We need a robot for tomato growers: a mobile manipulator, so a six-axis arm on a self-driving base, that goes down the aisle and shakes the flowering trusses with short pulses of air so the fruit sets. Growers do this by hand now, several times a week, and can't find the people. Later they'll want other tools on the arm, so the tool face has to be ISO 9409-1-50-4-M6. It must carry 5 kg and reach at least 800 mm from the shoulder. Air at the lance is 4 bar. The camera has to look at the crop from 1.4 m or higher.

The base, with everything that sticks out of it, may be 750 mm wide and 1,050 mm long. Our lift takes 200 kg. It should travel at 0.8 m/s or better, on concrete that is often wet, with ramps of up to 1 in 12 between the houses. It runs from a 48 V battery, since that's what our chargers are, for 4 hours at an average draw of 330 W. The air is humid, 0 to 45 °C, with drip and spray from above. People work in the same aisles, so it mustn't hurt anyone in front of it or behind it. They'll also lean on it: reckon with 200 N at hip height, and it mustn't tip, even with the arm stretched out.

We'll build about 50 a year and sell it as a mid-priced machine, so no tooling that 50 can't pay for. We assemble and test here and have a small machine shop. Around us are the usual suppliers: foundries, moulders, sheet metal and welding firms, extruders, printing bureaus, board makers, platers and painters.

# The design

**What the aisle and the truss ask for**

Two load cases size the machine. One is the arm stretched level with 5 kg on its flange. The other is the base on a wet 1 in 12 ramp. The links are 408 and 376 mm, and the last wrist offset adds 102.5, so the tool axis reaches 886 mm from the shoulder. The load alone then asks 5 × 9.81 × 0.886 = 43 N m. I estimate 107 N m with the arm's own weight.

The cabinet is 600 × 800 mm, with its deck at 780. The arm stands on the centreline, 80 mm toward the operator's end. A 690 mm mast at the other end puts the camera's tilt axis 1,547 mm above the floor.

**Keeping both drive wheels on the floor**

Two driven wheels at mid-length let the base turn on the spot, with a castor at each corner. Fixed rigidly, the driven wheels would hang 13 mm clear where a ramp begins (310 / 12 / 2). Springs would cure that, but the cabinet would then sway whenever the arm moves. So each driven wheel shares a milled aluminium rocker with the castor at the scanner's end. The rocker swings 6.5° each way, which gives 24 mm at the wheel, measured from the line of the castors. The other two castors are bolted to the floor plate.

At 150 kg the ramp takes 150 × 9.81 × 0.083 = 122 N, or 6 N m a wheel, and the gear motors give 24. Grip is the tighter limit. At that mass each driven wheel carries about 260 N, so at a wet friction of 0.3 the pair can pull 156 N. Ramp and rolling drag together need about 150.

**Two joint sizes for six axes**

The elbow needs only about 46 N m, so a middle joint size would be lighter there. It would also add a third set of patterns, shafts and boards for 50 pieces a year. I use one large module three times and one small module three times.

- Large: a 2.4 N m motor through 100:1 could give 240 N m before losses. The 125 N m reducer sets the limit, and I rate the joint at 120, with 200 peak. The brake holds 1.6 × 100 = 160 N m.
- Small: 0.42 N m through 100:1, a 16 N m reducer, rated at 15 and 35 peak. The brake holds 30.

The shoulder has the least margin: 107 of 120 N m, or about 113 if the load's centre is 100 mm off the flange. The base carries no weight on the level and about 9 N m on the ramp. With the load's centre 100 mm off the flange, wrist 1 needs about 12 N m and wrist 2 about 10. Tool roll needs 5 if that load sits 100 mm off its axis. The crossed roller bearing in each reducer carries the bending.

**Links and ports**

Housings and elbow are A356 sand castings, milled at their openings. Die casting tools would not pay at 150 housings of each size a year, and a tee milled from solid is mostly swarf. The links are stock 6061 tube with turned ends bonded in or on. The upper tube's turned end has a section modulus of 14,800 mm³, so the 200 N m peak gives 13.5 MPa.

Every joint module connects by the same kind of port: a spigot in a socket, clocked by a pin and held by radial screws under a rubber band. At 200 N m each of twelve M4 screws takes 200 / 0.053 / 12 = 314 N. Motor shafts are hardened 42CrMo4, ground for their bearings. Output flanges are 7075. The other turned joint parts are 6061, and the caps are printed nylon.

**Air in pulses**

A 1.5 mm nozzle at 4 bar passes about 0.2 × 1.77 mm² × 5 bar absolute = 1.8 l/s of free air. Supplying that continuously takes some 290 W even in ideal compression, nearly the whole power budget. A 70 W compressor therefore fills a 2 litre tank to 7 bar, and a fast valve lets out pulses. Hose, valve and fittings take about 1.5 bar while it blows, so the regulator stands near 5.5 and needs about 6 from the tank. From 7 down to 6 bar the tank holds 2 litres of free air, about 1 second of blowing.

**A cabinet that sheds water**

The chassis and cabinet frame are welded from 31.75 mm square steel tube, with laser-cut plates. Skirts and shells are 1.52 mm steel with rolled corners, so they need no press tools. Frame and shells stand between two foam gaskets, squeezed from 3 to 2 mm and flush with the skin. The deck is 6.35 mm aluminium with welded studs, so the only screws that enter it from above are the four of the arm's foot. Bezels, dishes and the switch panel are printed nylon. Boards still need a coat of varnish.

**People at both ends**

The robot travels scanner first. The scanner looks out of a slot 440 mm wide and sees about 156°. It is held to 0.8 m/s. From there I estimate a 0.4 m stop on a wet, level floor and 0.85 m down a wet 1 in 12 ramp, for which the 1 m protective field must be set longer. A second scanner would allow full speed both ways, but it would take the battery's place. Screen first, the robot creeps at 0.1 m/s behind a bumper that gives 35 mm, of which stopping should use 19 on the level and 27 down such a ramp. There is a stop button on the scanner's end, and one on the right side near the operator's end.

**Cables inside, hose outside**

One 48 V and CAN bus runs through the hollow joints from board to board, so each joint is crossed by one bundle and not by motor and encoder leads. The hose would not fit beside it in the wrist's 6.35 mm bore. It runs outside on four ties. The slack for the arm's swing hangs in a loop under the deck, and the slack for the wrist lies in bows beside the arm.

**Building it and getting back in**

Joint modules are built and zeroed on the bench. The chassis gets rockers, battery and scanner first, then the shelf with its electrics, then the cabinet frame, skirts, shells and deck. The arm is built outward from its foot, and its caps close once the wiring is in. Two side doors open on the electrics. The battery comes out toward the operator once the skirt at that end, the strap and two stop screws are off.

Motors, reducers, brakes, bearings, castors, battery, scanner, controllers and air units are bought.

**Check against the brief**

- Payload 5 kg: not shown yet. By estimate the shoulder needs at most 113 of its rated 120 N m with the load's centre up to 100 mm off the flange, and 6 % is too little on an arm that hasn't been weighed. If the weighed parts ask more than 120, the elbow needs the lighter middle module.
- Reach: met, 886 mm for the 800 asked. Camera height: met, 1,547 mm for 1,400.
- Tool face: met, with four M6 threads on a 50 mm circle, a 31.5 mm pilot bore and a 6 mm dowel.
- Size: met, 642 × 920 mm over the bumpers, where 750 × 1,050 is allowed.
- Mass: about 150 kg, perhaps 165 once everything is weighed. Met either way, as the lift takes 200.
- Speed: met scanner first, 0.8 m/s. The other way it only creeps, at 0.1 m/s, and a turn on the spot is held to 7° a second. Will the buyer accept that pace for backing out of an aisle?
- Four hours: met with a new, warm battery, 2,160 / 330 = 6.5 h. Worn and cold it has only 5 % in hand, on assumed losses, so that isn't shown. A battery worn to 80 %, of which the cold leaves 80 % again, must hold 1,320 / 0.8 / 0.8 = 2,063 Wh. This one holds 48 × 45 = 2,160, which then lasts 4.2 h. In lithium iron phosphate its bay takes only 30 Ah, which would last about 3.5 h worn or near freezing, and 2.8 with both. So it has 126 lithium-ion cells of 5 Ah, 14 in series and 9 abreast, in two layers. They catch fire more easily than iron phosphate, so the battery is bought with a certificate to IEC 62619. What it gives near freezing is to be tested. It is full at 58.8 V: do the buyer's chargers end there?
- 4 bar at the lance: met by estimate, and the regulator's setting is to be tested. At 1.8 l/s, 3 m of hose with a 4 mm bore takes about 0.4 bar, four fittings with 2.5 mm bores 0.2 each, and the valve 0.3. The regulator must then give 4 + 0.4 + 0.8 + 0.3 = 5.5 bar, and it goes to 7. One that tops out at 4 would leave about 2.8 at the lance. The price is a shorter blow from each fill of the tank.
- Wet ramp: to be tested, because grip has almost no margin. So the rocker pivots must move toward the axle to load the driven wheels more, as far as tipping with the arm folded allows. Their blocks already reach the wheels' slots, and need a narrower foot.
- Tipping: to be tested on the level, where it may miss, and missed on a ramp. Toward the scanner the body tips about the rocker pivots, where 120 to 150 N m remain with the arm stretched out. A 200 N push at the deck takes 200 × 0.645 = 129, and a 1 in 12 slope about 35 more. The rockers' stops then catch the body after 6.5°. Sideways there is more in hand on the level. The rockers must lock before the arm unfolds, which it may do only at a standstill on the level. Tipping then starts where the trailing castors touch the floor, which leaves at least 120 + 1,471 × 0.15 = 341 N m against a push of 200 × 0.78 = 156. Still to be worked out is a lock that holds each rocker at whatever angle the floor has given it, and tells the controller that it holds.
- Stopping short of a person: to be tested, on the level and down a wet 1 in 12 ramp. There the slope takes 122 of the 156 N of grip. With the rolling drag, 62 N are left to brake 150 kg, which gives 0.41 m/s². From 1 m/s that would take about 1.3 m, past the 1 m field, and screen first from 0.15 m/s about 47 mm, past the bumper's 35. So the safety relay holds the robot to 0.8 and 0.1 m/s, on the level too, because it can't tell a ramp. With 0.1 s to react, the stop then takes 0.08 + 0.8² / 0.83 = 0.85 m, and screen first 5 + 10 + 12 = 27 mm. The scanner's axis lies 106 mm behind the bumper's face, so 1 m from the scanner leaves only 0.89 m ahead. The field must be set longer by that and by the scanner's tolerance, and it can reach 3 m.
- The arm's force on a person, spray and 0 to 45 °C: to be tested.
- Cost: not costed.

Two weak spots remain. The hose bends tighter than it should at the ends of the arm's range, so it is a wearing part. The wheel brakes release only while the battery is alive.

Not yet in the model that follows, and needed before its release:

- rocker lock and new pivot place
- scanner field longer than 1 m

design.py (build123d, millimetres) builds the pieces and their assembly, and ends with product, the parts list, where each made piece names the folder of its shop programs. Its other words: bodies: what moves as one, the first standing still; joins: how the copies of a body hold; joints: a tree, each at 0 in the pose drawn; stops: copies that meet at the end of a range; couples: gears, screws, belts and cables; rolls: how it runs on the floor; order: each copy with the way it comes from, and how far; show: about six seconds of the product at work; along: threaded on before the wire is fixed; yearly: how many are made in a year; spec: the ratings, loads, sizes and flows of such a product; drives: what moves each axis; tools: tool points with their payload; harnesses: wires and cables with their ends, holds and runs, cut to length; tolerances: datums, sizes and fits that matter, by piece. Part 1 of 6:

FILE: design.py
"""Greenhouse mobile manipulator: a six-axis 5 kg arm with an air lance, on a cabinet that two wheels on rockers drive."""
import functools
import math
from types import SimpleNamespace

from build123d import *


# ---------------------------------------------------------------- arm
SHOULDER_HEIGHT = 122
SHOULDER_OFFSET = 140.5
UPPER_ARM = 408
ELBOW_OFFSET = 121.5
FOREARM = 376
WRIST_OFFSET = 102.5
FLANGE_OFFSET = 94
JOINT_RANGE = 175
RATIO = 100
ARM_Y = -80
SWING, UPPER_LEAN, FORE_LEAN, WRIST_LEAN = -9.5, -13, 93.5, 74
JOINT_GAP = 1  # between a housing and the port that its output drives
SEAM_SLANT = 15
GASKET, GASKET_GAP = 3, 2  # closed-cell EPDM foam, free and fitted
BOARD = 1.6
LEAD_IN, EDGE_BREAK = 0.5, 0.5
SLIP, SPIGOT, PRESS, BOND = 0.04, 0.1, 0.02, 0.06  # on the diameter
BAND_STRETCH = 0.022
READ_GAP = 1.4  # from the encoder rings to the board: 0.9 of reader chip and 0.5 of air, set with a gauge on the standoffs
PIN_D, PIN_LONG, PIN_DEEP, PIN_Z, NOTCH_DEEP = 3, 8, 5, -3.5, 5.5  # the pin that clocks each spigot in its port's notch
LUG_WIDE, LUG_DEEP, LUG_ANGLE = 10, 5, 90  # three lugs seat a cap in its housing's mouth
BOARD_ANGLE, BRAKE_LEAD_ANGLE = 30, 274
POST_ANGLE, LEAD_ANGLE = BOARD_ANGLE + 30, BOARD_ANGLE + 90


class JointSize(SimpleNamespace):
    __hash__ = object.__hash__


def joint_size(**sizes):
    """A joint module. Its axis is z, with the cap at +z and the output at -z; the side port looks along +x. The levels follow from the stack."""
    j = JointSize(**sizes)
    j.output_z = -j.front - JOINT_GAP
    j.flange_z = -j.front + j.nose
    j.casing_z = j.flange_z + j.flange
    j.ledge_z = j.casing_z + j.casing_flange
    j.spline_z = j.casing_z + j.spline
    j.cam_z = j.spline_z - 1 - j.cam
    j.tip_z = j.cam_z - 2.4 * j.clip
    j.cup_z = j.cam_z - 4 * j.clip
    j.bearing_z = j.spline_z + j.seal + 1.5
    j.stack_z = j.bearing_z + j.bearing + 3.5
    j.wall_z = j.stack_z + j.stack + j.winding + 2
    j.rear_z = j.wall_z + j.bearing + 3
    j.steady_z = j.rear_z - j.steady
    j.hub_z = j.rear_z + j.brake + 0.5
    j.board_z = j.rear_z + j.post
    j.ring_z = j.board_z - READ_GAP
    j.shaft_z = j.ring_z - j.ring - 1
    j.nut_z = j.output_z - j.web
    j.cap_z = j.board_z + BOARD + j.cap_post
    j.plug_z = j.board_z + BOARD + j.plug
    j.gap_r = (j.board_d + j.d - 2 * j.wall) / 4
    j.neck_d = j.branch_d - 2 * j.band
    j.band_bore = round((1 - BAND_STRETCH) * j.neck_d, 1)
    j.end_d = j.seat_d - 2 * j.flat
    j.stem_d = j.tube_d + 1
    j.steady_race = j.steady_bore + 0.4 * (j.steady_d - j.steady_bore)
    j.mouth_d = j.d - 2 * j.wall
    j.mouth_z = round(j.seam - j.d / 2 * math.tan(math.radians(SEAM_SLANT)) - LUG_DEEP - 1)
    return j


LARGE = joint_size(
    name="Large", d=122, branch_d=118, blend=8, front=63.5, port=76, neck=12, band=2, seam=50, top=88, cap_edge=14,
    wall=4, socket_d=106, socket=11, throat_d=96, ledge=10, port_m=4, port_hole=4.5, port_screws=12, port_screw=12,
    nose_d=90, nose=5, flange_d=110, flange=27, spline_d=87, spline=3.5, teeth_d=81, cam=12, circle=101, m=5, screws=8, screw=40, dowel=(4, 10),
    output_d=76, output_circle=60, output_m=6, output_screws=8, output_screw=16, pilot_d=38, web=4.5, dish_d=84,
    casing_d=92, casing_flange=4, plate=6,
    shaft_d=30, bearing_d=42, bearing=7, race_d=34, seal_d=37, seal=4, seat_d=28, flat=1, clip=1.5, groove_d=26.6, bore=22.5,  # DIN 471 groove
    stator_d=85, stack=23, winding=6, gap_d=63, rotor_bore=51, lead_r=38, lead_hole=6,
    brake_d=68, brake=14, brake_circle=60, brake_m=3, brake_screw=20,
    steady_bore=17, steady_d=23, steady=4,  # bearing 6703
    tube_d=20, tube_pitch=1, tube_bore=15, shank_d=18.4, tube_flats=18, nut=(32, 6), ring=3, motor_ring_d=64.5, output_ring_d=44,
    readers={"motor": ("iC-MU150", 64, 1.5, 28.75), "output": ("iC-MU200", 32, 2, 18.5)},  # chip, pole pairs, pole width, radius of the chip's middle
    post_r=41, post=25, cap_post=25, board_d=96, board_hole=20, plug=16.5,
    plugs={"J1": (37, -4, 90), "J2": (-37, -4, 270), "J3": (0, 39, 0), "J4": (-18, -35, 0), "J5": (16.5, -34, 180)})  # side, axis, motor, brake and wrist sockets on the board
SMALL = joint_size(
    name="Small", d=78, branch_d=76, blend=5, front=45.5, port=56, neck=9, band=1.5, seam=31, top=62, cap_edge=9,
    wall=3.5, socket_d=66, socket=8.5, throat_d=58, ledge=7, port_m=3, port_hole=3.4, port_screws=8, port_screw=10,
    nose_d=56, nose=4, flange_d=70, flange=16.5, spline_d=52, spline=3, teeth_d=43, cam=7, circle=64, m=3, screws=8, screw=25, dowel=(3, 8),
    output_d=45, output_circle=34, output_m=4, output_screws=6, output_screw=12, pilot_d=21, web=4, dish_d=50,
    casing_d=57, casing_flange=2.5, plate=4,
    shaft_d=17, bearing_d=26, bearing=5, race_d=19.9, seal_d=23, seal=3, seat_d=16, flat=0.7, clip=1, groove_d=15.2, bore=11.5,  # DIN 471 groove
    stator_d=50, stack=14, winding=4, gap_d=35, rotor_bore=26, lead_r=21.8, lead_hole=4.2,
    brake_d=39, brake=10, brake_circle=33, brake_m=2.5, brake_screw=12,
    steady_bore=8, steady_d=12, steady=3.5,  # bearing MR128
    tube_d=10, tube_pitch=0.75, tube_bore=6.35, shank_d=9, tube_flats=8, nut=(18, 4), ring=2, motor_ring_d=44, output_ring_d=29,
    readers={"motor": ("iC-MU200", 32, 2, 18.5), "output": ("iC-MU", 32, 1.28, 11.25)},
    post_r=25.5, post=20, cap_post=15, board_d=62, board_hole=11, plug=10,
    plugs={"J1": (24, -3, 90), "J2": (-24, -3, 270), "J3": (0, 25.5, 0), "J4": (-11, -23, 0)})
PILOT = 6  # of the output flange in the reducer
O_RING, O_GROOVE, O_DEPTH = 1.5, 2, 1.2
STEADY_FLOAT, STEADY_RELIEF = 1.5, 0.2  # the steady bearing's travel each way in its seat, and how much wider the bore is behind it
TUBE_TAIL, TUBE_FLAT, RING_LIP, RING_HUB = 3.5, 3, 0.6, 3
PORT_POSITION, PORT_SEAT = 0.08, 0.02  # one master jig drills all ports and spigots, from the faces on which they seat
HEAVY_BUS_D, LIGHT_BUS_D, GRIP_LONG = 5.2, 3.3, 6
CAP_WALL, CAP_SEAT = 2.2, 2
CAP_WASHER, NOZZLE_WASHER, LARGE_WASHER, THICK_WASHER = (3.2, 7, 0.5), (6.4, 12, 1.6), (6.4, 18, 1.6), (6.4, 17, 3)

FOOT_D, FOOT_FLANGE, FOOT_EDGE = 172, 17, 2.5
BARREL_D, BARREL_HIGH, BARREL_EDGE, BARREL_NOSE = 124, 40, 1.5, 40  # the foot's barrel draws out to a nose that carries the socket
FOOT_COUNTERBORE = (15, 8.5)
FOOT_HEIGHT = SHOULDER_HEIGHT + LARGE.output_z
FOOT_CIRCLE = 146
FOOT_DOWEL_HOLE, FOOT_DOWEL_DEEP, FOOT_SLOT = 6.03, 8, 2  # one dowel places the foot; the other only clocks it, in a slot
FOOT_FLAT, FOOT_FLAT_R, FOOT_FLAT_HIGH, FOOT_FLAT_END, FOOT_FLAT_ANGLE = 20, 49, 30, 12.7, -120  # in the bore, for the bus's tie mount
INLET_Z, INLET_SEAT, INLET_LENGTH, PLUG_LENGTH = 24, 80, 6, 44
INLET_WAY = 16
COLLAR_LENGTH, COLLAR_TIP_D, COLLAR_LIP = 18, 99, 1
COLLAR_PIN, COLLAR_PIN_Z = (4, 16), 7
UPPER_TUBE_D, UPPER_TUBE_WALL = 88.9, 3.175  # stock tube
UPPER_SEAT_D = 88  # the tube's turned ends
UPPER_TUBE = UPPER_ARM - 2 * (LARGE.port - LARGE.socket + COLLAR_LIP)
ELBOW_FACE = ELBOW_OFFSET + LARGE.output_z
ELBOW_PORT = 80
FORE_TUBE_D, FORE_TUBE_WALL = 73.025, 3.175  # stock tube
FORE_END, FORE_PLUG, FORE_SEAT_D, FORE_PIN = 14, 28, 67.5, 6
FORE_TUBE = FOREARM - ELBOW_PORT - SMALL.port - 2 * FORE_END
TOOL_LENGTH = FLANGE_OFFSET + SMALL.output_z
ISO_D, ISO_STEP, ISO_CIRCLE, ISO_PILOT, ISO_RECESS, ISO_PIN = 63, 3, 50, 31.5, 6, 6  # ISO 9409-1-50-4-M6
TOOL_ROOM, TOOL_RELIEF, TOOL_RELIEF_D, TOOL_BOARD_D, TOOL_BOARD_R, TOOL_SOCKET_Z, TOOL_SOCKET_ANGLE = 30, 4, 44, 56, 24.5, -22, 135
TOOL_PLUGS = {"J1": (4, 0, 0), "J2": (12, 12, 90)}
LANCE_PLATE_D, LANCE_PLATE, LANCE_SEAT = 74, 7, 2
LANCE_BAR, LANCE, LANCE_TIP, LANCE_PORT = (31.75, 15.875, 3), 118, 1.5, 14  # stock flat bar with round edges
LANCE_PLAY, LANCE_TURN = 0.3, 40  # of the bar in the plate's pocket, which is turned from the flange's dowel so that the inlet faces the hose
NOZZLE, NOZZLE_BORE, NOZZLE_STEM = 12.5, 1.5, 11.2
FITTING = 19
TOOL_SPOT = 14  # spot face under the tool socket

# ---------------------------------------------------------------- vehicle
# The screen's end, where the operator stands, is called the front. The robot drives away from it, scanner first.
WIDTH, LENGTH, CORNER = 600, 800, 60
SKIRT_Z, WAIST_Z, DECK_Z = 50, 310, 780
SKIN, DECK, SEAM = 1.52, 6.35, 1  # stock gauges
UNDER_DECK = DECK_Z - DECK
INSIDE_X, INSIDE_Y = WIDTH / 2 - SKIN, LENGTH / 2 - SKIN
TUBE, TUBE_WALL, TUBE_CORNER = 31.75, 2.1, 3
DOOR_Y, DOOR_LAP, DOOR_GAP = 190, 11, 3
DOOR_FRAME, DOOR_SILL, DOOR_SEAL, DOOR_OPEN = 4.76, 20, 7, 168
POST_X, POST_Y = INSIDE_X - TUBE / 2, DOOR_Y + TUBE / 2
CROSS = 2 * POST_X - TUBE
FLOOR_Z, FLOOR, SHELF = 100, 6.35, 6.35
FLOOR_TOP = FLOOR_Z + FLOOR
LEG = WAIST_Z - SHELF - FLOOR_TOP
SHELL_Z, SHELL_TOP = WAIST_Z + GASKET_GAP, UNDER_DECK - GASKET_GAP  # frame and shells stand between the gaskets of waist and deck
POST = SHELL_TOP - SHELL_Z
RIM_SEAL, RIM_FLANGE, RIM_SHEET, RIM_STUD_X, RIM_STUD_IN, RIM_STUD, DECK_STUD = 10, 28, 3.04, 185, 20, 16, 45
POST_PITCH, LEG_PITCH, SKIRT_END, SILL_BOLT_X, STUD_Y, STUD_FOOT = 180, 100, 20, 230, 112, 14
STRIP, STRIP_LENGTH = 6.35, 400
BEAM_SLEEVE, POST_SLEEVE = SimpleNamespace(d=14.287, wall=2.4, hole=14.5), SimpleNamespace(d=9.525, wall=1.6, hole=9.7)  # keep the bolts from crushing the tubes
RIB, RIB_WALL, RIB_CORNER, DOOR_RIB, DOOR_RIB_Y, SHELL_RIB, SHELL_RIB_Z = 15.875, 1.6, 2, 360, 135, 470, (525, 495)  # behind doors and shells
ARM_PLATE = (204, 230, 19.05)
BEARER_X, PLATE_PITCH = 85, 58
BUMPER_Z, BUMPER_HIGH, BUMPER_PROUD, BUMPER_END, BUMPER_EDGE = 81, 26, 21, 260, 7
CARRIER = 3  # the cushion's back edges fall by this to its carrier strip
BUMPER_DEEP = 60  # at the ends, where the foam gives 35
BUMPER_SCREWS, BUMPER_SIDE_SCREW = (-200, -70, 70, 200), 280
BUMPER_PLUG_X = 138  # inboard of the castors' sweep, over the rockers' whole travel
BUMPER_WAYS_AT = [(222, -378), (-BUMPER_PLUG_X, 322)]  # where the bumpers' cables pass the floor
SONAR_X, SONAR_Z, SONAR_BEZEL, SONAR_HOLE, SONAR_EYE, SONAR_EYES, SONAR_SCREWS = 153, 125, (64, 31, 4.5), (58, 25), 17, 23, 49
SCREEN, SCREEN_Z, SCREEN_CORNER, SCREEN_PROUD, SCREEN_PICTURE = (340, 222), 657, 14, 5, (294, 166)
SCREEN_BACK, SCREEN_DEEP, SCREEN_SCREWS = (322, 204), 28, (296, 140)
CLAMP_SHEET, CLAMP_WIDE, CLAMP_REACH = 1.9, 24, 20
PANEL, PANEL_Y, PANEL_Z = (120, 56), -98, 228
PANEL_SCREWS, PANEL_PITCH, PANEL_DEEP, PANEL_WALL = 64, 56, 24, 2.5
STOP_X, STOP_Y, STOP_Z, DISH_D, DISH_HOLE, DISH_SCREWS, DISH_DEEP = 184, -284, 700, 104, 80, 65, 21
FAN_X, FAN_Z, FAN_HOLE, FAN_SCREWS, VENT_X, VENT_Z = 120, 580, 92, 104, 62, 704
SCAN_Y, SCAN_HEIGHT, SCAN_SLOT = 354, 62, (440, 26)
NICHE_X, NICHE_Y, NICHE_LIP, NICHE_SLANT, NICHE_HIGH = 70, 310.5, 14, 15, LEG - SEAM
NICHE_DRAIN, NICHE_DRAIN_AT, NICHE_HOLE, SCAN_LEAD_Y, SCAN_LEADS = 8, (100, 385), 12, 333, (18, 38)
HINGE_Y, HINGE_LEAF, HINGE_WIDE, HINGE_D, HINGE_LENGTH = -135, 1.5, 21, 6, 450
LATCH_Y, LATCH_HOLE, LATCH_FLATS, LATCH_HEAD, TONGUE = 165, 19, 16, 6, 3.04
LATCH_GRIP = SKIN + GASKET_GAP + TUBE  # the tongue rides over the post's round corner, and squeezes the gasket by a third
CASTOR_X, CASTOR_Y, CASTOR_D, CASTOR_TRAIL, CASTOR_HOLES = 222, 310, 75, 30, (51.5, 61.5)
WHEEL_D, WHEEL_WIDE, WHEEL_X, HUB_D, HUB_WEB, HUB_CIRCLE, HUB_PILOT = 200, 44, 234, 160, 10, 48, 30
TYRE_PRESS = 0.2  # of the hub in the tyre's steel band, on the diameter
GEAR_D, GEAR_CIRCLE, GEAR_FLANGE = 90, 104, 8
SWING_X, SWING_THICK, SWING_BOSS, SWING_TRAVEL = 170, 24, 62, 6.5  # 24 mm each way at the wheel, from the line of the castors; a 1 in 12 ramp takes 13
PIVOT_Y, PIVOT_Z, PIVOT_D, PIVOT_BUSH_D, PIVOT_EYE = 130, 35, 12, 14, 14  # from the axle
HEEL_Y, TAIL_Y, CASTOR_PLATE, PAD_SCREW_Y = 85, 319, (67, 77), (279, 310)
GUARD_WIDE, GUARD_HIGH, GUARD_SLOPE, GUARD_FOOT = 60, 118, 62, 22
CHEEK_ARCH, CHEEK_NOTCH = (100, 58), 20  # room for the gearbox's nose over the rocker's travel, and for the pivot block
BLOCK, BLOCK_FORK, BLOCK_GAP, BLOCK_FOOT, BLOCK_SCREWS = (96, 36, 44), 54, 26.4, 10, 76
BATTERY, BATTERY_Y = (330, 152, 186), -302
STRAP_SHEET, STRAP_WIDE, STRAP_FOOT, PAD, PAD_GAP, PAD_LONG = 2.66, 36, 20.5, 6, 4.2, 60  # the strap slides out between the front castors' nuts
MAST_Y, MAST, MAST_WALL, MAST_CORNER, MAST_LENGTH = 330, 44.45, 2.1, 3, 690
SLEEVE, SLEEVE_HIGH, SLEEVE_WALL, SLEEVE_SCREWS = 63.5, 152, 9.525, 53
MAST_PLAY = 0.5  # milled off two faces of the mast's foot, so that it slides into the sleeve's stock tube
HEAD, HEAD_HIGH, HEAD_ROOF, HEAD_SCREW_Z = 52, 46, 11, -15
NECK_D, NECK_HIGH = 38, 34
HEAD_REAR_SCREWS, NECK_PINS, TILT_LOCK_R, TILT_LOCK_ANGLE = (-8, -27), 26, 12, 20
YOKE_LONG, YOKE_WALL, YOKE_FLOOR, YOKE_PIVOT = 44, 4, 6, 32
CAMERA, CAMERA_TILT, CAMERA_RANGE, CAMERA_PLUG = (118, 36, 28), 17, 25.4, 26
RADIO, RADIO_AT = (56, 60, 62), (-72, 345)
RADIO_SCREWS, RADIO_SEAL = 42, 28
HOSE_AT, ARM_CABLE_AT, CAMERA_CABLE_AT, GROMMET_HOLE, GUIDE_BORE = (128, -155), (184, -102), (-95, 285), 19, 12
GUIDE_HOLE, GUIDE_D, GUIDE_LONG, GUIDE_FLANGE, GUIDE_THROAT, GUIDE_BELL, GUIDE_FLARE = 44.5, 44, 35, (52, 2), 12, 24, 75  # the bush in which the hose slides through the deck
SMALL_GROMMET = 12
DRAINS_AT = [(135, 238), (185, -240)]  # of tank and filter, through shelf and floor
WAY_XS, WAY_Y, WAY_HOLE = (-110, -50), 150, 40
SHELF_WAYS = [(x, y) for y in (-WAY_Y, WAY_Y) for x in WAY_XS]
RAIL_X, RAIL_LENGTH, RAIL_HIGH = -205, 372, 7.5  # EN 60715 rail 35 x 7.5
DUCT, DUCT_WALL, DUCT_SLOT, DUCT_PITCH, DUCT_LIP, DUCT_BEAD = (40, 60), 1.5, 10, 20, 5, 0.7  # slotted wiring duct to EN 50085-2-3
DUCT_X, DUCT_Y, RAIL_DUCT, CROSS_DUCT = -114, -100, 240, 120
BASE_BOARD, BASE_BOARD_AT, BASE_BOARD_HOLES, BASE_POST = (90, 130), (-45, 0), (80, 60), 15
BASE_PLUGS = {"J1": (-33, 42, 90), "J2": (-35, 17, 90), "J3": (-34, -42, 90), "J4": (-20, -56, 0), "J5": (20, -56, 0), "J6": (35, -42, 90), "J7": (-18, 55, 0), "J8": (20, 56, 0),
              "J9": (35, 44, 90), "J10": (35, 14, 90), "J11": (35, -14, 90)}

# Bought units: place, size, and sockets on the top face as name: (plug, x, y)
UNITS = {
    "Arm controller": SimpleNamespace(at=(154, 0, WAIST_Z), size=(190, 290, 130), sockets={
        "power": ("XT60", -60, -110), "lan": ("RJ45", -15, -110), "arm": ("M17 4", 45, -70), "stop": ("pluggable 3.81 8", -60, -40), "logic": ("pluggable 5.08 2", -60, -75)}),
    "Computer": SimpleNamespace(at=(-60, -300, WAIST_Z), size=(200, 110, 60), sockets={
        "power": ("Micro-Fit 2x2", -50, 36), "arm": ("RJ45", 80, 36), "radio": ("RJ45", 40, 36), "scanner": ("RJ45", -20, 36), "camera": ("USB-C", 10, 36), "screen": ("USB-C", -80, 36),
        "battery": ("Micro-Fit 2x2", 25, 8)}),
    "Wheel driver": SimpleNamespace(at=(0, 262, FLOOR_TOP), size=(200, 90, 45), sockets={
        "left": ("M17 9", -25, -10), "right": ("M17 9", 60, -10), "power": ("Deutsch 2", -80, -14), "bus": ("M8 3", -54, -14), "release": ("Superseal 2", -84, 20),
        "logic": ("Superseal 2", -54, 20), "stop": ("M12 8", 12, -10)}),
    "Compressor": SimpleNamespace(at=(-180, 305, WAIST_Z), size=(140, 80, 120), sockets={}),
    "Air tank": SimpleNamespace(at=(115, 305, WAIST_Z), size=(230, 80, 120), sockets={}),
    "Filter regulator": SimpleNamespace(at=(240, -320, WAIST_Z), size=(44, 44, 140), sockets={}),
    "Pulse valve": SimpleNamespace(at=(110, -320, WAIST_Z), size=(36, 44, 95), sockets={}),
    "Scanner": SimpleNamespace(at=(0, SCAN_Y, FLOOR_TOP), size=(80, 80, 95), sockets={})}
RAIL_UNITS = {
    "Charge diode": SimpleNamespace(at=(RAIL_X, -155, WAIST_Z + RAIL_HIGH), size=(90, 30, 60), sockets={"in": ("XT60", 28, 0), "out": ("XT60", -14, 0)}),
    "Fuse block": SimpleNamespace(at=(RAIL_X, -108, WAIST_Z + RAIL_HIGH), size=(110, 60, 60), sockets={
        "arm": ("XT60", 8, 10), "wheels": ("XT60", -20, 10), "converter": ("pluggable 5.08 2", -44, 13), "release": ("pluggable 5.08 2", -44, -13),
        "wheel logic": ("pluggable 5.08 2", -20, -13), "arm logic": ("pluggable 5.08 2", 4, -13)}),
    "Contactor": SimpleNamespace(at=(RAIL_X, -40, WAIST_Z + RAIL_HIGH), size=(90, 70, 85), sockets={
        "arm in": ("XT60", 3, -22), "wheels in": ("XT60", -25, -22), "arm": ("XT60", 30, -22), "wheels": ("XT60", 30, 20), "coil": ("pluggable 3.81 5", -12, 20)}),
    "Safety relay": SimpleNamespace(at=(RAIL_X, 42, WAIST_Z + RAIL_HIGH), size=(110, 90, 100), sockets={
        "release in": ("pluggable 5.08 2", -42, -35), "arm": ("pluggable 3.81 8", 25, -35),
        "side stop": ("pluggable 3.81 4", -40, -12), "coil": ("pluggable 3.81 5", -12, -12), "pilot": ("pluggable 3.81 2", 15, -12), "front": ("pluggable 3.81 2", 42, -12),
        "rear stop": ("pluggable 3.81 4", -40, 12), "scanner": ("pluggable 3.81 8", -9, 12), "rear": ("pluggable 3.81 2", 20, 12), "board": ("pluggable 3.81 4", 42, 12),
        "release out": ("pluggable 5.08 2", -42, 35), "key": ("pluggable 3.81 4", -15, 35), "wheels": ("pluggable 3.81 8", 25, 35)}),
    "Converter": SimpleNamespace(at=(RAIL_X, 112, WAIST_Z + RAIL_HIGH), size=(110, 45, 85), sockets={
        "in": ("pluggable 5.08 2", -42, 0), "out": ("pluggable 5.08 2", 42, 0)}),
    "Brake release": SimpleNamespace(at=(RAIL_X, 154, WAIST_Z + RAIL_HIGH), size=(90, 30, 85), knob=22, sockets={
        "in": ("pluggable 5.08 2", -30, 0), "contacts": ("pluggable 3.81 4", 0, 0), "out": ("pluggable 5.08 2", 30, 0)})}
PLUG_SIZES = {"XT60": (15.5, 8.2, 8), "SB50": (35.5, 16, 15), "RJ45": (13.5, 13, 13), "USB-C": (9, 3.4, 6.5), "Micro-Fit 2x2": (6.9, 6.9, 6), "M17 4": (17, 17, 10), "M17 9": (17, 17, 10),
              "pluggable 5.08 2": (10.2, 15, 8), "pluggable 3.81 2": (8.4, 11, 6), "pluggable 3.81 4": (16, 11, 6), "pluggable 3.81 5": (19.8, 11, 6), "pluggable 3.81 8": (31.3, 11, 6),
              "Deutsch 2": (11, 16, 14), "Superseal 2": (14, 13, 12), "M12 8": (15, 15, 9), "M8 3": (11, 11, 7)}
HOSE_D, CABLE_D, TIE_WIDE, TIE_THICK = 6, 8, 3.6, 1.1
UPPER_TIE, FORE_TIE, WRIST_TIE = 163, 161, 44.5  # from the axis before
SHOULDER_TIE, TIE_POST = 97, 5  # a black tie against the collar takes the hose's pull near the shoulder's axis
TIE_SIZES = [(UPPER_TUBE_D, -45, -8, 14), (UPPER_TUBE_D, -28, -30, 12), (FORE_TUBE_D, 0, -55, 0), (SMALL.d, -15, -90, 0)]  # link diameter; the eye's angle round it, slant and stand-off
MOUNT, MOUNT_HIGH, CONTACT_DEEP = 19, 5, 44
EAR, EAR_THICK, SHROUD, AIR_PORT_Z = 18, 3, 4, 80

# ---------------------------------------------------------------- features
PITCH = {2.5: 0.45, 3: 0.5, 4: 0.7, 5: 0.8, 6: 1, 8: 1.25, 10: 1.5, 20: 1.5}
CAP_HEAD = {2.5: (4.5, 2), 3: (5.5, 2.5), 4: (7, 3), 5: (8.5, 4), 6: (10, 5), 8: (13, 6)}  # diameter, key
LOW_KEY = {3: 2, 4: 2.5, 5: 3, 6: 4, 8: 5}
NUT = {6: (10, 5.2, 7), 8: (13, 6.8, 9.2), 10: (16, 8.4, 11.4)}  # across flats, height of the hexagon and in all
SUNK_HEAD, SUNK_UNDER = 2.24, 0.25
CLINCH_HOLE, RIVET_HOLE, TAPPING_HOLE = 4.2, 7, 3.9  # for M3 clinch nuts, M5 rivet nuts and 4.8 tapping screws
UP, DOWN = (Align.CENTER, Align.CENTER, Align.MIN), (Align.CENTER, Align.CENTER, Align.MAX)
FLIP = Rot(180, 0, 0)
HALF_TURN = Rot(0, 0, 180)


def frame(origin, z, x):
    return Plane(origin, x, z).location


def ring_of(circle, count, z=0, start=0):
    return [Rot(0, 0, start + 360 * k / count) * Pos(circle / 2, 0, z) for k in range(count)]


def radial(d, count, z, start=0):
    """Places on a cylinder, with their z outward."""
    return [place * Rot(0, 90, 0) for place in ring_of(d, count, z, start)]


def corners(x, y, z=0):
    return [Pos(a * x / 2, b * y / 2, z) for a in (-1, 1) for b in (-1, 1)]


def each(frames, places):
    return [f * p for f in frames for p in places]


def half_section(*points):
    """The face to revolve, from corners (diameter, z); a third number chamfers that corner."""
    spots, outline = [Vector(p[0] / 2, p[1]) for p in points], []
    for k, p in enumerate(points):
        neighbours = (spots[k - 1], spots[(k + 1) % len(spots)])
        outline += [spots[k] + (n - spots[k]).normalized() * p[2] for n in neighbours] if len(p) > 2 else [spots[k]]
    with BuildSketch(Plane.XZ) as sketch:
        with BuildLine():
            Polyline(*outline, close=True)
        make_face()
    return sketch.sketch


def holes(places, d, depth, tap=False, blind=False, ream=False, sink=0, counterbore=None, pitch=None):
    """Like holes, each down the -z of its place. A blind thread is drilled three pitches deeper."""
    return SimpleNamespace(places=places, d=d, depth=depth, tap=tap, blind=blind, ream=ream, sink=sink, counterbore=counterbore, pitch=pitch or PITCH.get(d))


def sink_for(m):
    return SUNK_HEAD * m + 2 * SUNK_UNDER


def hole_shape(h, above=0.2):
    mouth = [(h.d, above)]
    if h.sink:
        mouth = [(h.sink + 2 * above, above), (h.d, (h.d - h.sink) / 2)]
    if h.counterbore:
        mouth = [(h.counterbore[0], above), (h.counterbore[0], -h.counterbore[1]), (h.d, -h.counterbore[1])]
    foot = [(h.d, -h.depth)]
    if h.tap and h.blind:
        foot += [(h.d - h.pitch, -h.depth), (h.d - h.pitch, -h.depth - 3 * h.pitch)]
    return Solid.revolve(half_section((0, above), *mouth, *foot, (0, foot[-1][1])).face(), 360, Axis.Z)


def drill(patterns):
    """Cuts hole patterns from the part that is being built."""
    for h in patterns:
        shape = hole_shape(h)
        with Locations(*h.places):
            add(shape, mode=Mode.SUBTRACT)


def break_rims(plate):
    """Chamfers the outlines of both faces of the plate that is being built."""
    faces = plate.faces().filter_by(Plane.XY).sort_by(Axis.Z)
    chamfer(faces[0].outer_wire().edges() + faces[-1].outer_wire().edges(), EDGE_BREAK)


def turned(*points, drilled=()):
    with BuildPart() as piece:
        revolve(half_section(*points), Axis.Z)
        drill(drilled)
    return piece.part


def plain_ring(bore, d, z0, z1):
    return turned((bore, z0), (d, z0), (d, z1), (bore, z1))


# ---------------------------------------------------------------- standard parts
def keyed_screw(head, m, length, key):
    """A screw with a hexagon socket, from its head's outline."""
    top = head[-1][1]
    with BuildPart() as screw:
        revolve(half_section((0, -length), (m, -length, 0.12 * m), *head, (0, top)), Axis.Z)
        with BuildSketch(Plane.XY.offset(top)):
            RegularPolygon(key / 2, 6, major_radius=False)
        extrude(amount=-0.42 * m, mode=Mode.SUBTRACT)
    return screw.part


@functools.cache
def make_cap_screw(m, length):
    d, key = CAP_HEAD[m]
    return keyed_screw([(m, 0), (d, 0), (d, m, 0.1 * m)], m, length, key)


@functools.cache
def make_button_screw(m, length):
    d = 1.9 * m if m < 6 else 1.75 * m
    return keyed_screw([(m, 0), (d, 0), (d, 0.08 * m), (0.8 * d, 0.34 * m), (0.45 * d, 0.55 * m)], m, length, LOW_KEY[m])


@functools.cache
def make_sunk_screw(m, length):
    return keyed_screw([(m, -0.62 * m), (SUNK_HEAD * m, 0)], m, length, LOW_KEY[m])


@functools.cache
def make_set_screw(m, length):
    return keyed_screw([(m, 0)], m, length, m / 2)


@functools.cache
def make_tapping_screw(d, length):
    with BuildPart() as screw:
        revolve(half_section((0, -length), (d, -length, 0.3 * d), (d, 0), (1.9 * d, 0), (1.9 * d, 0.75 * d, 0.25 * d), (0, 0.75 * d)), Axis.Z)
        with BuildSketch(Plane.XY.offset(0.75 * d)):
            Rectangle(d, 0.2 * d)
            Rectangle(0.2 * d, d)
        extrude(amount=-0.45 * d, mode=Mode.SUBTRACT)
    return screw.part


@functools.cache
def make_lock_nut(m):
    flats, hexagon, high = NUT[m]
    with BuildPart() as nut:
        with BuildSketch():
            RegularPolygon(flats / 2, 6, major_radius=False)
        extrude(amount=hexagon)
        with Locations((0, 0, hexagon)):
            Cone(0.47 * flats, 0.4 * flats, high - hexagon, align=UP)
        Hole(m / 2)
    return nut.part


@functools.cache
def make_washer(bore, d, thick):
    return plain_ring(bore, d, 0, thick)


@functools.cache
def make_dowel(d, length):
    return turned((0, 0), (d, 0, d / 10), (d, length, d / 10), (0, length))


@functools.cache
def make_o_ring(bore):
    with BuildPart() as ring:
        Torus((bore + O_RING) / 2, O_RING / 2)
    return ring.part


@functools.cache
def make_clinch_nut():
    return turned((3, -0.9), (CLINCH_HOLE, -0.9), (CLINCH_HOLE, 0), (6.3, 0), (6.3, 1.5), (3, 1.5))


@functools.cache
def make_rivet_nut():
    return turned((5, -11.5), (RIVET_HOLE, -11.5, 0.4), (RIVET_HOLE, -0.5), (RIVET_HOLE + 1, 0), (5.8, 0), (5.8, -5), (5, -5))  # without the bulge that setting raises


@functools.cache
def make_standoff(length):
    with BuildPart() as standoff:
        with BuildSketch():
            RegularPolygon(2.75, 6, major_radius=False, rotation=30)
        extrude(amount=length)
        Cylinder(1.5, 6, align=DOWN)
        drill([holes([Pos(0, 0, length)], 3, 7)])
    return standoff.part


@functools.cache
def make_grommet(hole, bore, sheet, wiper=0):
    lip, membrane = hole + 6, [(bore, -1), (wiper, 0), (wiper, 0.8), (bore, 0.8)] if wiper else []
    return turned((bore, 2, 0.8), (lip, 2, 1.2), (lip, 0), (hole, 0), (hole, -sheet), (hole + 3, -sheet), (hole + 3, -sheet - 2, 1.2), (bore, -sheet - 2, 0.8), *membrane)


def make_hose_guide():
    """Its bell mouth keeps the hose from kinking, whichever way the arm draws it."""
    throat, body, flange, high = GUIDE_THROAT / 2, GUIDE_D / 2, GUIDE_FLANGE[0] / 2, GUIDE_FLANGE[1]
    waist = high - GUIDE_BELL * math.sin(math.radians(GUIDE_FLARE))
    with BuildPart() as guide:
        with BuildSketch(Plane.XZ):
            with BuildLine():
                bell = CenterArc((throat + GUIDE_BELL, waist), GUIDE_BELL, 180 - GUIDE_FLARE, GUIDE_FLARE + math.degrees(math.asin((waist + GUIDE_LONG) / GUIDE_BELL)))
                Polyline(bell @ 1, (body - LEAD_IN, -GUIDE_LONG), (body, LEAD_IN - GUIDE_LONG), (body, 0), (flange, 0), (flange, high - 1), (flange - 1, high), bell @ 0)
            make_face()
        revolve(axis=Axis.Z)
    return guide.part


def make_hose_wiper():
    """Stuck under the guide, it strips the drip water off the hose."""
    return plain_ring(HOSE_D, GUIDE_D - 2, -GUIDE_LONG - GASKET, -GUIDE_LONG)


# ---------------------------------------------------------------- ports: a socket with a notch and radial screws under a rubber band
def side_port(j):
    return frame((j.port, 0, 0), (1, 0, 0), (0, 0, 1))


def port_places(j, d):
    """The radial screws' places on diameter d; the port's face is z = 0, and it opens toward +z."""
    return radial(d, j.port_screws, -j.neck / 2, 180 / j.port_screws)


def port_holes(j, port):
    return holes(each([port], port_places(j, j.neck_d)), j.port_hole, (j.neck_d - j.socket_d) / 2 + 0.5, sink=sink_for(j.port_m))


def pin_place(j):
    return radial(j.socket_d, 1, PIN_Z)[0]


def pin_hole(j, port=Pos()):
    return holes([port * pin_place(j)], PIN_D, PIN_DEEP, ream=True, blind=True)


def cut_notch(j, port):
    with Locations(port * Pos(j.socket_d / 2 - 1, 0, -NOTCH_DEEP)):
        Box(j.wall + 2, PIN_D + SLIP, j.neck, align=(Align.MIN, Align.CENTER, Align.MIN), mode=Mode.SUBTRACT)


def cut_port(j, port):
    """Machines a port on the part that is being built: the socket, the neck for the band, and the notch."""
    axis = Axis(port.position, Plane(port).z_dir)
    socket = half_section((0, -j.socket), (j.socket_d, -j.socket), (j.socket_d, -LEAD_IN), (j.socket_d + 4 * LEAD_IN, LEAD_IN), (0, LEAD_IN))
    neck = half_section((j.neck_d, -j.neck), (j.d + 4, -j.neck), (j.d + 4, 1), (j.neck_d, 1))
    for face in (socket, neck):
        revolve(port * face, axis, mode=Mode.SUBTRACT)
    cut_notch(j, port)


@functools.cache
def make_band(j):
    """Its greased lip presses on the face across the joint's gap, and seals it."""
    top, root = JOINT_GAP - 0.3, JOINT_GAP - 1
    return turned((j.band_bore, -j.neck), (j.branch_d + 0.6, -j.neck, 0.4), (j.branch_d + 0.6, top, 0.2), (j.neck_d + 2.6, top), (j.neck_d + 1.8, root), (j.neck_d + 1.3, JOINT_GAP + 0.3),
                  (j.neck_d + 0.7, JOINT_GAP + 0.3), (j.neck_d, root), (j.band_bore, root))


# ---------------------------------------------------------------- joint module, in two sizes
def seam_plane(j):
    return Plane(Pos(0, 0, j.seam) * Rot(0, -SEAM_SLANT, 0))


def tee(j, extra=0):
    """The housing's skin: a barrel and a branch, blended, longer by extra at the output and at the port."""
    with BuildPart() as skin:
        with Locations(Pos(0, 0, -j.front - extra) * HALF_TURN):
            Cylinder(j.d / 2, j.front + j.top + extra, align=UP)
        with Locations(Rot(0, 90, 0)):
            Cylinder(j.branch_d / 2, j.port + extra, align=UP)
        crotch = [e for e in skin.edges() if e.geom_type not in (GeomType.LINE, GeomType.CIRCLE)]
        fillet(crotch, j.blend)
    return skin.part


def branch_room(j, reach):
    """The cored way from the port into the barrel, round the reducer's recess and behind its ledge."""
    inside, shoulder = j.branch_d - 2 * j.wall, j.port - j.neck - j.wall
    with BuildPart() as room:
        revolve(Rot(0, 90, 0) * half_section((0, 0), (inside, 0), (inside, shoulder - (inside - j.throat_d) / 2), (j.throat_d, shoulder), (j.throat_d, reach), (0, reach)), Axis.X)
        with Locations(Pos(0, 0, j.ledge_z + j.ledge + 1) * HALF_TURN):
            Cylinder(j.d / 2 - 1, j.front, align=DOWN, mode=Mode.SUBTRACT)
    return room.part


def casing_dowel(j, z):
    return ring_of(j.circle, 1, z, 180 + 180 / j.screws)[0] * FLIP


def housing_holes(j):
    return [holes([p * FLIP for p in ring_of(j.circle, j.screws, j.ledge_z)], j.m, j.ledge + 1, tap=True),
            holes([casing_dowel(j, j.ledge_z)], j.dowel[0], j.ledge + 1, ream=True), port_holes(j, side_port(j))]


@functools.cache
def make_housing(j):
    recess = j.flange_d + 0.6
    with BuildPart() as housing:
        add(tee(j, 12))
        split(bisect_by=seam_plane(j), keep=Keep.BOTTOM)
        split(bisect_by=Plane.XY.offset(-j.front))
        split(bisect_by=Plane(side_port(j)), keep=Keep.BOTTOM)
        revolve(half_section((0, -j.front), (recess + 2 * LEAD_IN, -j.front), (recess, LEAD_IN - j.front), (recess, j.ledge_z), (j.casing_d, j.ledge_z),
                             (j.casing_d, j.ledge_z + j.ledge), (j.mouth_d, j.ledge_z + j.ledge, 1), (j.mouth_d, j.top), (0, j.top)), Axis.Z, mode=Mode.SUBTRACT)
        add(branch_room(j, j.port), mode=Mode.SUBTRACT)
        cut_port(j, side_port(j))
        drill(housing_holes(j))
    return housing.part


def post_places(j, z):
    return ring_of(2 * j.post_r, 3, z, POST_ANGLE)


def cap_lugs(j):
    with BuildPart() as lugs:
        with BuildSketch():
            Circle(j.d / 2 - 1)
            Circle(j.mouth_d / 2 - 2.5, mode=Mode.SUBTRACT)
            with PolarLocations(j.d / 2, 3, LUG_ANGLE):
                Rectangle(j.d / 2, LUG_WIDE, mode=Mode.INTERSECT)
        extrude(amount=j.top - j.cap_edge)
        split(bisect_by=seam_plane(j).offset(-LUG_DEEP))
        add(plain_ring(j.mouth_d - 2 * SPIGOT, j.d, 0, j.top).split(seam_plane(j).offset(GASKET_GAP + 1), Keep.BOTTOM), mode=Mode.SUBTRACT)
    return lugs.part


@functools.cache
def make_cap(j):
    lugs = cap_lugs(j)
    with BuildPart() as cap:
        Cylinder(j.d / 2, j.top, align=UP)
        fillet(cap.edges().sort_by(Axis.Z)[-1], j.cap_edge)
        offset(amount=-CAP_WALL, openings=cap.faces().sort_by(Axis.Z)[0])
        split(bisect_by=seam_plane(j).offset(GASKET_GAP))
        add(lugs)
        with Locations(*post_places(j, j.cap_z)):
            Cylinder(5.4, j.top - j.cap_z - 1, align=UP)
        drill([holes(post_places(j, j.top), 3.4, j.top - j.cap_z, counterbore=(7.6, j.top - j.cap_z - CAP_SEAT))])
    return cap.part


@functools.cache
def make_cap_gasket(j):
    stretch = 1 / math.cos(math.radians(SEAM_SLANT))
    with BuildPart() as gasket:
        with BuildSketch():
            Ellipse(stretch * (j.d / 2 - 0.2), j.d / 2 - 0.2)
            Ellipse(stretch * (j.d / 2 - 3), j.d / 2 - 3, mode=Mode.SUBTRACT)
        extrude(amount=GASKET)
    return gasket.part


@functools.cache
def make_circular_spline(j):
    """The reducer's fixed part: rigid gear ring with its h6 pilot, and the outer ring of the crossed roller bearing."""
    race, back, pilot = j.output_d + 0.6, j.cup_z - 2.3, j.spline_d - 0.01
    return turned((race, -j.front), (j.nose_d, -j.front, LEAD_IN), (j.nose_d, j.flange_z), (j.flange_d, j.flange_z, LEAD_IN), (j.flange_d, j.casing_z), (pilot, j.casing_z),
                  (pilot, j.spline_z, LEAD_IN), (j.teeth_d + 0.4, j.spline_z), (j.teeth_d + 0.4, j.cam_z), (j.teeth_d + 4, j.cam_z), (j.teeth_d + 4, back), (race, back),
                  drilled=[holes(ring_of(j.circle, j.screws, j.casing_z), j.m + 0.5, j.flange)])


@functools.cache
def make_flexspline(j):
    """The reducer's output: the bearing's inner ring with the flexible cup."""
    seat = j.output_z + PILOT + 0.5
    return turned((j.pilot_d, j.output_z, 1), (j.output_d, j.output_z, LEAD_IN), (j.output_d, j.cup_z - 2), (j.teeth_d, j.cup_z - 2), (j.teeth_d, j.spline_z - 0.5), (j.teeth_d - 1.4, j.spline_z - 0.5),
                  (j.teeth_d - 1.4, j.cup_z), (j.bore + 2, j.cup_z), (j.bore + 2, seat), (j.pilot_d, seat),
                  drilled=[holes([p * FLIP for p in ring_of(j.output_circle, j.output_screws, j.output_z)], j.output_m, j.output_screw - j.web + 1)])


def flatted_bore(j):
    with BuildSketch() as bore:
        Circle(j.seat_d / 2)
        split(bisect_by=Plane.YZ.offset(j.seat_d / 2 - j.flat + SLIP), keep=Keep.BOTTOM)
    return bore.sketch


@functools.cache
def make_wave_generator(j):
    d, z0, z1 = j.teeth_d - 1.8, j.cam_z, j.cam_z + j.cam
    with BuildPart() as cam:
        revolve(half_section((0, z0), (0.78 * d, z0), (0.78 * d, z0 + 1), (0.93 * d, z0 + 1), (0.93 * d, z0), (d, z0, LEAD_IN), (d, z1), (0, z1)), Axis.Z)
        extrude(flatted_bore(j), j.front, both=True, mode=Mode.SUBTRACT)
    return cam.part


@functools.cache
def make_circlip(j):
    with BuildPart() as clip:
        with BuildSketch(Plane.XY.offset(j.cam_z)):
            Circle(j.groove_d / 2 + 2.1 * j.clip)
            Circle(j.groove_d / 2, mode=Mode.SUBTRACT)
            Rectangle(j.seat_d, 2, align=(Align.MIN, Align.CENTER), mode=Mode.SUBTRACT)
        extrude(amount=-j.clip)
    return clip.part


def brake_places(j, z):
    return ring_of(j.brake_circle, 3, z, 30)


def casing_holes(j):
    wall = j.rear_z - j.wall_z
    return [holes([p * FLIP for p in ring_of(j.circle, j.screws, j.casing_z)], j.m + 0.5, j.casing_flange), holes([casing_dowel(j, j.casing_z)], j.dowel[0] + 0.2, j.casing_flange),
            holes(brake_places(j, j.rear_z), j.brake_m, wall, tap=True),
            holes(post_places(j, j.rear_z), 3, 6.5, tap=True, blind=True),
            holes(ring_of(2 * j.lead_r, 1, j.rear_z, LEAD_ANGLE), j.lead_hole, wall)]


@functools.cache
def make_motor_casing(j):
    shoulder, clear, seat = j.stack_z + j.stack, j.stator_d - 1.6, j.spline_z + j.plate + 0.1
    return turned((j.spline_d, j.casing_z, LEAD_IN), (j.flange_d, j.casing_z, 0.3), (j.flange_d, j.ledge_z, LEAD_IN), (j.casing_d - SPIGOT, j.ledge_z), (j.casing_d - SPIGOT, j.ledge_z + j.ledge),
                  (j.casing_d - 0.6, j.ledge_z + j.ledge + 1), (j.casing_d - 0.6, j.rear_z, LEAD_IN), (j.seal_d, j.rear_z), (j.seal_d, j.rear_z - 2), (j.bearing_d, j.rear_z - 2),
                  (j.bearing_d, j.wall_z, LEAD_IN), (clear, j.wall_z), (clear, shoulder), (j.stator_d + BOND, shoulder), (j.stator_d + BOND, seat, 0.3), (j.spline_d, seat), drilled=casing_holes(j))

@functools.cache
def make_bearing_flange(j):
    """Pressed into the bore that also centres the reducer, and shut in between its shoulder and the reducer's pilot."""
    hub, top, d = j.bearing_d + 8, j.bearing_z + j.bearing, j.spline_d + 1.5 * PRESS
    return turned((j.shaft_d + 2, j.spline_z), (d, j.spline_z, 0.3), (d, j.spline_z + j.plate, 0.3), (hub, j.spline_z + j.plate), (hub, top, LEAD_IN), (j.bearing_d, top, LEAD_IN),
                  (j.bearing_d, j.bearing_z), (j.seal_d, j.bearing_z, 0.3), (j.seal_d, j.spline_z + 1), (j.shaft_d + 2, j.spline_z + 1))


def shaft_flats(j):
    """From and to, of the flats that drive the wave generator and the brake's hub."""
    return [(j.tip_z, j.cam_z + j.cam), (j.rear_z + 2, j.hub_z)]


def steady_seat(j):
    return j.steady_z - STEADY_FLOAT, j.rear_z + STEADY_FLOAT


@functools.cache
def make_motor_shaft(j):
    """The steady bearing's seat lies in the thick wall by the rear bearing; the thin end, where the encoder ring's set screw bears, is bored clear."""
    (_, cam), (hub, _) = shaft_flats(j)
    seat, rotor, shoulder = j.seat_d + PRESS, j.rotor_bore - BOND, j.race_d - 0.4
    groove, collar, end = j.cam_z - j.clip - 0.1, j.stack_z - 1, j.stack_z + j.stack + 1
    (low, high), clear = steady_seat(j), j.steady_d + STEADY_RELIEF
    with BuildPart() as shaft:
        revolve(half_section((j.bore, j.tip_z, 0.3), (seat, j.tip_z, LEAD_IN), (seat, groove), (j.groove_d, groove), (j.groove_d, j.cam_z), (seat, j.cam_z), (seat, cam), (j.shaft_d, cam, 0.25),
                             (j.shaft_d, collar - 2.5), (shoulder, collar - 2.5), (shoulder, collar - 1.5), (rotor + 3, collar - 1.5), (rotor + 3, collar), (rotor, collar), (rotor, end, LEAD_IN),
                             (shoulder, end), (shoulder, j.wall_z), (j.shaft_d, j.wall_z), (j.shaft_d, hub, 0.25), (seat, hub), (seat, j.hub_z, 0.3), (j.end_d - SLIP / 2, j.hub_z),
                             (j.end_d - SLIP / 2, j.shaft_z, 0.3), (clear, j.shaft_z, 0.3), (clear, high + LEAD_IN), (j.steady_d, high), (j.steady_d, low), (j.bore, low - 1)), Axis.Z)
        for z0, z1 in shaft_flats(j):
            with Locations((j.seat_d / 2 - j.flat, 0, z0)):
                Box(2, j.seat_d, z1 - z0, align=(Align.MIN, Align.CENTER, Align.MIN), mode=Mode.SUBTRACT)
    return shaft.part


def raceway(wide, d, ridge=1.6):
    return [(d, 0), (d, wide / 2 - 1), (d - ridge, wide / 2), (d, wide / 2 + 1), (d, wide)]


@functools.cache
def make_bearing_inner(j):
    return turned((j.shaft_d, j.bearing), (j.shaft_d, 0), *raceway(j.bearing, j.race_d))


@functools.cache
def make_bearing_outer(j):
    return turned((j.bearing_d, j.bearing, 0.3), (j.bearing_d, 0, 0.3), *raceway(j.bearing, j.race_d + 0.1))


@functools.cache
def make_steady_inner(j):
    return turned((j.steady_bore, j.steady), (j.steady_bore, 0), *raceway(j.steady, j.steady_race, 0.8))


@functools.cache
def make_steady_outer(j):
    return turned((j.steady_d, j.steady, 0.2), (j.steady_d, 0, 0.2), *raceway(j.steady, j.steady_race + 0.1, 0.8))


@functools.cache
def make_wave_washer(j):
    return plain_ring(j.seal_d - 1, j.bearing_d - 0.6, j.wall_z + j.bearing, j.rear_z - 2)


@functools.cache
def make_shaft_seal(j):
    z = j.spline_z + 1
    return turned((j.shaft_d, z + 0.5), (j.shaft_d + 1.6, z + 0.5), (j.shaft_d + 3, z + j.seal - 1), (j.seal_d - 2, z + j.seal - 1), (j.seal_d - 2, z), (j.seal_d, z, 0.4),
                  (j.seal_d, z + j.seal), (j.shaft_d + 1.4, z + j.seal), (j.shaft_d, z + 1))


@functools.cache
def make_stator(j):
    with BuildPart() as stack:
        with BuildSketch(Plane.XY.offset(j.stack_z)):
            Circle(j.stator_d / 2)
            Circle(j.gap_d / 2, mode=Mode.SUBTRACT)
            with PolarLocations(j.gap_d / 2, 18):
                Rectangle(2.4, 1.2, mode=Mode.SUBTRACT)
        extrude(amount=j.stack)
    return stack.part


@functools.cache
def make_windings(j):
    inner, outer = j.gap_d + 2.6, j.stator_d - 3.6
    with BuildPart() as windings:
        for root, tip in ((j.stack_z, j.stack_z - j.winding), (j.stack_z + j.stack, j.stack_z + j.stack + j.winding)):
            revolve(half_section((inner, root), (outer, root), (outer, tip, 0.6), (inner, tip, 1.2)), Axis.Z)
    return windings.part


@functools.cache
def make_rotor(j):
    with BuildPart() as rotor:
        with BuildSketch(Plane.XY.offset(j.stack_z - 1)):
            Circle(j.gap_d / 2 - 0.6)
            Circle(j.rotor_bore / 2, mode=Mode.SUBTRACT)
            with PolarLocations(j.gap_d / 2 - 0.6, 20):
                Rectangle(4, 0.5, mode=Mode.SUBTRACT)
        extrude(amount=j.stack + 2)
    return rotor.part


@functools.cache
def make_brake(j):
    """Coil body, armature and end plate round the friction disc."""
    top, bore, room = j.rear_z + j.brake, j.seat_d + 6, j.brake_circle - 2 * j.brake_m - 0.5
    return turned((bore, j.rear_z), (j.brake_d, j.rear_z, LEAD_IN), (j.brake_d, top, 0.3), (bore, top), (bore, top - 1.5), (room, top - 1.5), (room, top - 4), (bore, top - 4),
                  drilled=[holes(brake_places(j, top), j.brake_m + 0.3, j.brake, counterbore=(CAP_HEAD[j.brake_m][0] + 0.4, j.brake_m))])


@functools.cache
def make_brake_disc(j):
    top, hub, disc = j.rear_z + j.brake, j.seat_d + 5, j.brake_circle - 2 * j.brake_m - 1.5
    with BuildPart() as rotor:
        revolve(half_section((0, j.rear_z + 2), (hub, j.rear_z + 2), (hub, top - 3.8), (disc, top - 3.8), (disc, top - 1.7), (hub, top - 1.7), (hub, j.hub_z), (0, j.hub_z)), Axis.Z)
        extrude(flatted_bore(j), j.top, both=True, mode=Mode.SUBTRACT)
    return rotor.part


def ring_screw(j, d):
    return radial(d, 1, (j.hub_z + 0.5 + j.shaft_z) / 2, 180)[0]


@functools.cache
def make_motor_encoder_ring(j):
    """Gives the joint's angle, through the reducer. It slides on the shaft's end until its set screw is tightened."""
    low, dish = j.hub_z + 0.5, j.output_ring_d + 2
    return turned((j.end_d, low, 0.3), (dish + 4, low), (dish + 4, j.ring_z - 2), (j.motor_ring_d, j.ring_z - 2), (j.motor_ring_d, j.ring_z), (dish, j.ring_z), (dish, j.shaft_z), (j.end_d, j.shaft_z),
                  drilled=[holes([ring_screw(j, dish + 4)], 3, (dish + 5 - j.end_d) / 2)])


@functools.cache
def make_output_encoder_ring(j):
    """Tells at power-on which of its turns the motor is in, for which 1.8 degrees are close enough. Its lip seats on the cable tube's end."""
    bore, hub, low, seat = j.steady_bore, j.steady_bore + 2.5, j.ring_z - j.ring, j.ring_z - RING_LIP
    return turned((bore, low - RING_HUB, 0.3), (hub, low - RING_HUB), (hub, low), (j.output_ring_d, low), (j.output_ring_d, j.ring_z), (j.tube_bore + 0.6, j.ring_z, 0.3), (j.tube_bore + 0.6, seat), (bore, seat))


def tube_thread(j):
    """From and to, of the cable tube's thread."""
    return j.nut_z - j.nut[1] - TUBE_TAIL, j.output_z + 2


@functools.cache
def make_cable_tube(j):
    """Turns with the output: it keeps the wires off the motor shaft and carries the output's encoder ring, steadied by a sealed ball bearing in that shaft.
    A spanner on the flats of its tail screws it in until the ring has its gap, and holds it while the nut is locked."""
    (tip, stem), shank, end = tube_thread(j), j.output_z + PILOT + 1, j.ring_z - RING_LIP
    with BuildPart() as tube:
        revolve(half_section((j.tube_bore, tip, 0.4), (j.tube_d, tip, 0.4), (j.tube_d, stem), (j.stem_d, stem + LEAD_IN), (j.stem_d, shank), (j.shank_d, shank + 2), (j.shank_d, j.steady_z),
                             (j.steady_bore, j.steady_z), (j.steady_bore, j.rear_z + LEAD_IN), (j.steady_bore - BOND, j.rear_z + 1), (j.steady_bore - BOND, end, 0.2), (j.tube_bore, end, 0.2)), Axis.Z)
        with Locations((0, 0, tip)), GridLocations(0, j.tube_flats + 4, 1, 2):
            Box(j.tube_d, 4, TUBE_FLAT, align=UP, mode=Mode.SUBTRACT)
    return tube.part


def make_cable_grip():
    """Split along one side; the cable tube's mouth closes it on the bus."""
    d = SMALL.tube_bore + 0.2
    return turned((LIGHT_BUS_D, -0.8, 0.4), (SMALL.tube_flats, -0.8), (SMALL.tube_flats, 0), (d, 0), (d, GRIP_LONG, LEAD_IN), (LIGHT_BUS_D, GRIP_LONG, 0.4))


@functools.cache
def make_tube_nut(j):
    d, high = j.nut
    with BuildPart() as nut:
        revolve(half_section((j.tube_d, 0), (d, 0, LEAD_IN), (d, -high), (j.tube_d, -high)), Axis.Z)
        with PolarLocations(d / 2, 4):
            Box(4, 3.5, high, align=DOWN, mode=Mode.SUBTRACT)
    return nut.part


def output_flange_holes(j):
    face = Pos(0, 0, j.output_z)
    return [holes(ring_of(j.output_circle, j.output_screws, j.output_z), 1.1 * j.output_m, j.web),
            holes(each([face], port_places(j, j.socket_d)), j.port_m, (j.socket_d - j.dish_d) / 2 + 0.5, tap=True), pin_hole(j, face)]


def o_ring_z(j):
    return j.output_z + PILOT / 2


@functools.cache
def make_output_flange(j):
    z, bore, pilot, d = j.output_z, j.stem_d + SLIP, j.pilot_d - SLIP, j.socket_d - SPIGOT
    root, g0, g1 = j.pilot_d - 2 * O_DEPTH, o_ring_z(j) - O_GROOVE / 2, o_ring_z(j) + O_GROOVE / 2
    return turned((j.tube_d, j.nut_z), (j.dish_d, j.nut_z), (j.dish_d, z - j.socket, LEAD_IN), (d, z - j.socket, LEAD_IN), (d, z, 0.3), (pilot, z), (pilot, g0), (root, g0), (root, g1),
                  (pilot, g1), (pilot, z + PILOT, LEAD_IN), (bore, z + PILOT, LEAD_IN), (bore, z + 0.5), (j.tube_d, z + 0.5), drilled=output_flange_holes(j))


def board_holes(j):
    return each([Rot(0, 0, -BOARD_ANGLE)], post_places(j, BOARD))


def board_place(j):
    return Pos(0, 0, j.board_z) * Rot(0, 0, BOARD_ANGLE)


@functools.cache
def make_drive_board(j):
    return turned((j.board_hole, 0), (j.board_d, 0), (j.board_d, BOARD), (j.board_hole, BOARD), drilled=[holes(board_holes(j), 3.2, BOARD)])


# ---------------------------------------------------------------- foot and links
FOOT_PORT = Pos(0, 0, FOOT_HEIGHT)
INLET = radial(2 * INLET_SEAT, 1, INLET_Z)[0]
FOOT_DOWELS = [p * FLIP for p in ring_of(FOOT_CIRCLE, 2, 0, 90)]
FOOT_FLAT_AT = Rot(0, 0, FOOT_FLAT_ANGLE) * Pos(FOOT_FLAT_R - FOOT_FLAT_END / 2, 0)


def foot_holes():
    return [holes(ring_of(FOOT_CIRCLE, 4, FOOT_FLANGE, 45), 9, FOOT_FLANGE, counterbore=FOOT_COUNTERBORE), holes(FOOT_DOWELS[:1], FOOT_DOWEL_HOLE, FOOT_DOWEL_DEEP, ream=True, blind=True),
            port_holes(LARGE, FOOT_PORT), holes([INLET], 20, 13, tap=True, blind=True), holes([INLET], INLET_WAY, INLET_SEAT - LARGE.throat_d / 2 + 2)]


def foot_section(step_d):
    """Flange and neck, with a step of this diameter between them."""
    return half_section((LARGE.throat_d, 0, LEAD_IN), (FOOT_D, 0, LEAD_IN), (FOOT_D, FOOT_FLANGE, FOOT_EDGE), (step_d, FOOT_FLANGE), (step_d, BARREL_HIGH), (LARGE.branch_d, BARREL_HIGH),
                        (LARGE.branch_d, FOOT_HEIGHT), (LARGE.throat_d, FOOT_HEIGHT))


def barrel_outline():
    """A circle, with two tangents that run to the nose."""
    nose = Vector(INLET_SEAT, BARREL_NOSE / 2)
    touch = (nose.normalized() * BARREL_D / 2).rotate(Axis.Z, math.degrees(math.acos(BARREL_D / 2 / nose.length)))
    with BuildSketch(Plane.XY.offset(FOOT_FLANGE)) as outline:
        with BuildLine():
            ThreePointArc(touch, (-BARREL_D / 2, 0), (touch.X, -touch.Y))
            Polyline((touch.X, -touch.Y), (nose.X, -nose.Y), nose, touch)
        make_face()
    return outline.sketch


def make_foot():
    with BuildPart() as foot:
        extrude(barrel_outline(), BARREL_HIGH - FOOT_FLANGE)
        chamfer(foot.edges().group_by(Axis.Z)[-1], BARREL_EDGE)
        Hole(LARGE.throat_d / 2)
        revolve(foot_section(BARREL_D - 2 * BARREL_EDGE - 1), Axis.Z)
        split(bisect_by=Plane(INLET), keep=Keep.BOTTOM)
        cut_port(LARGE, FOOT_PORT)
        with BuildSketch(Plane(FOOT_DOWELS[1])):
            SlotCenterToCenter(FOOT_SLOT, FOOT_DOWEL_HOLE)
        extrude(amount=-FOOT_DOWEL_DEEP, mode=Mode.SUBTRACT)
        with BuildSketch(Plane(FOOT_FLAT_AT)):
            SlotCenterToCenter(FOOT_FLAT, FOOT_FLAT_END, rotation=90)
        extrude(amount=FOOT_FLAT_HIGH, mode=Mode.SUBTRACT)
        drill(foot_holes())
    return foot.part


def make_arm_socket():
    with BuildPart() as socket:
        revolve(half_section((0, -11), (20, -11, 0.8), (20, 0), (25, 0), (25, INLET_LENGTH, 1), (17, INLET_LENGTH), (17, INLET_LENGTH - 10), (0, INLET_LENGTH - 10)), Axis.Z)
        with Locations((0, 14, 1), (0, -14, 1)):
            Box(25, 6, INLET_LENGTH, align=UP, mode=Mode.SUBTRACT)
    return socket.part


def make_arm_plug():
    return turned((0, -9), (17, -9, 0.5), (17, 0), (22, 0, 0.5), (22, 14, 0.5), (19, 14), (19, 32), (12, PLUG_LENGTH), (0, PLUG_LENGTH))
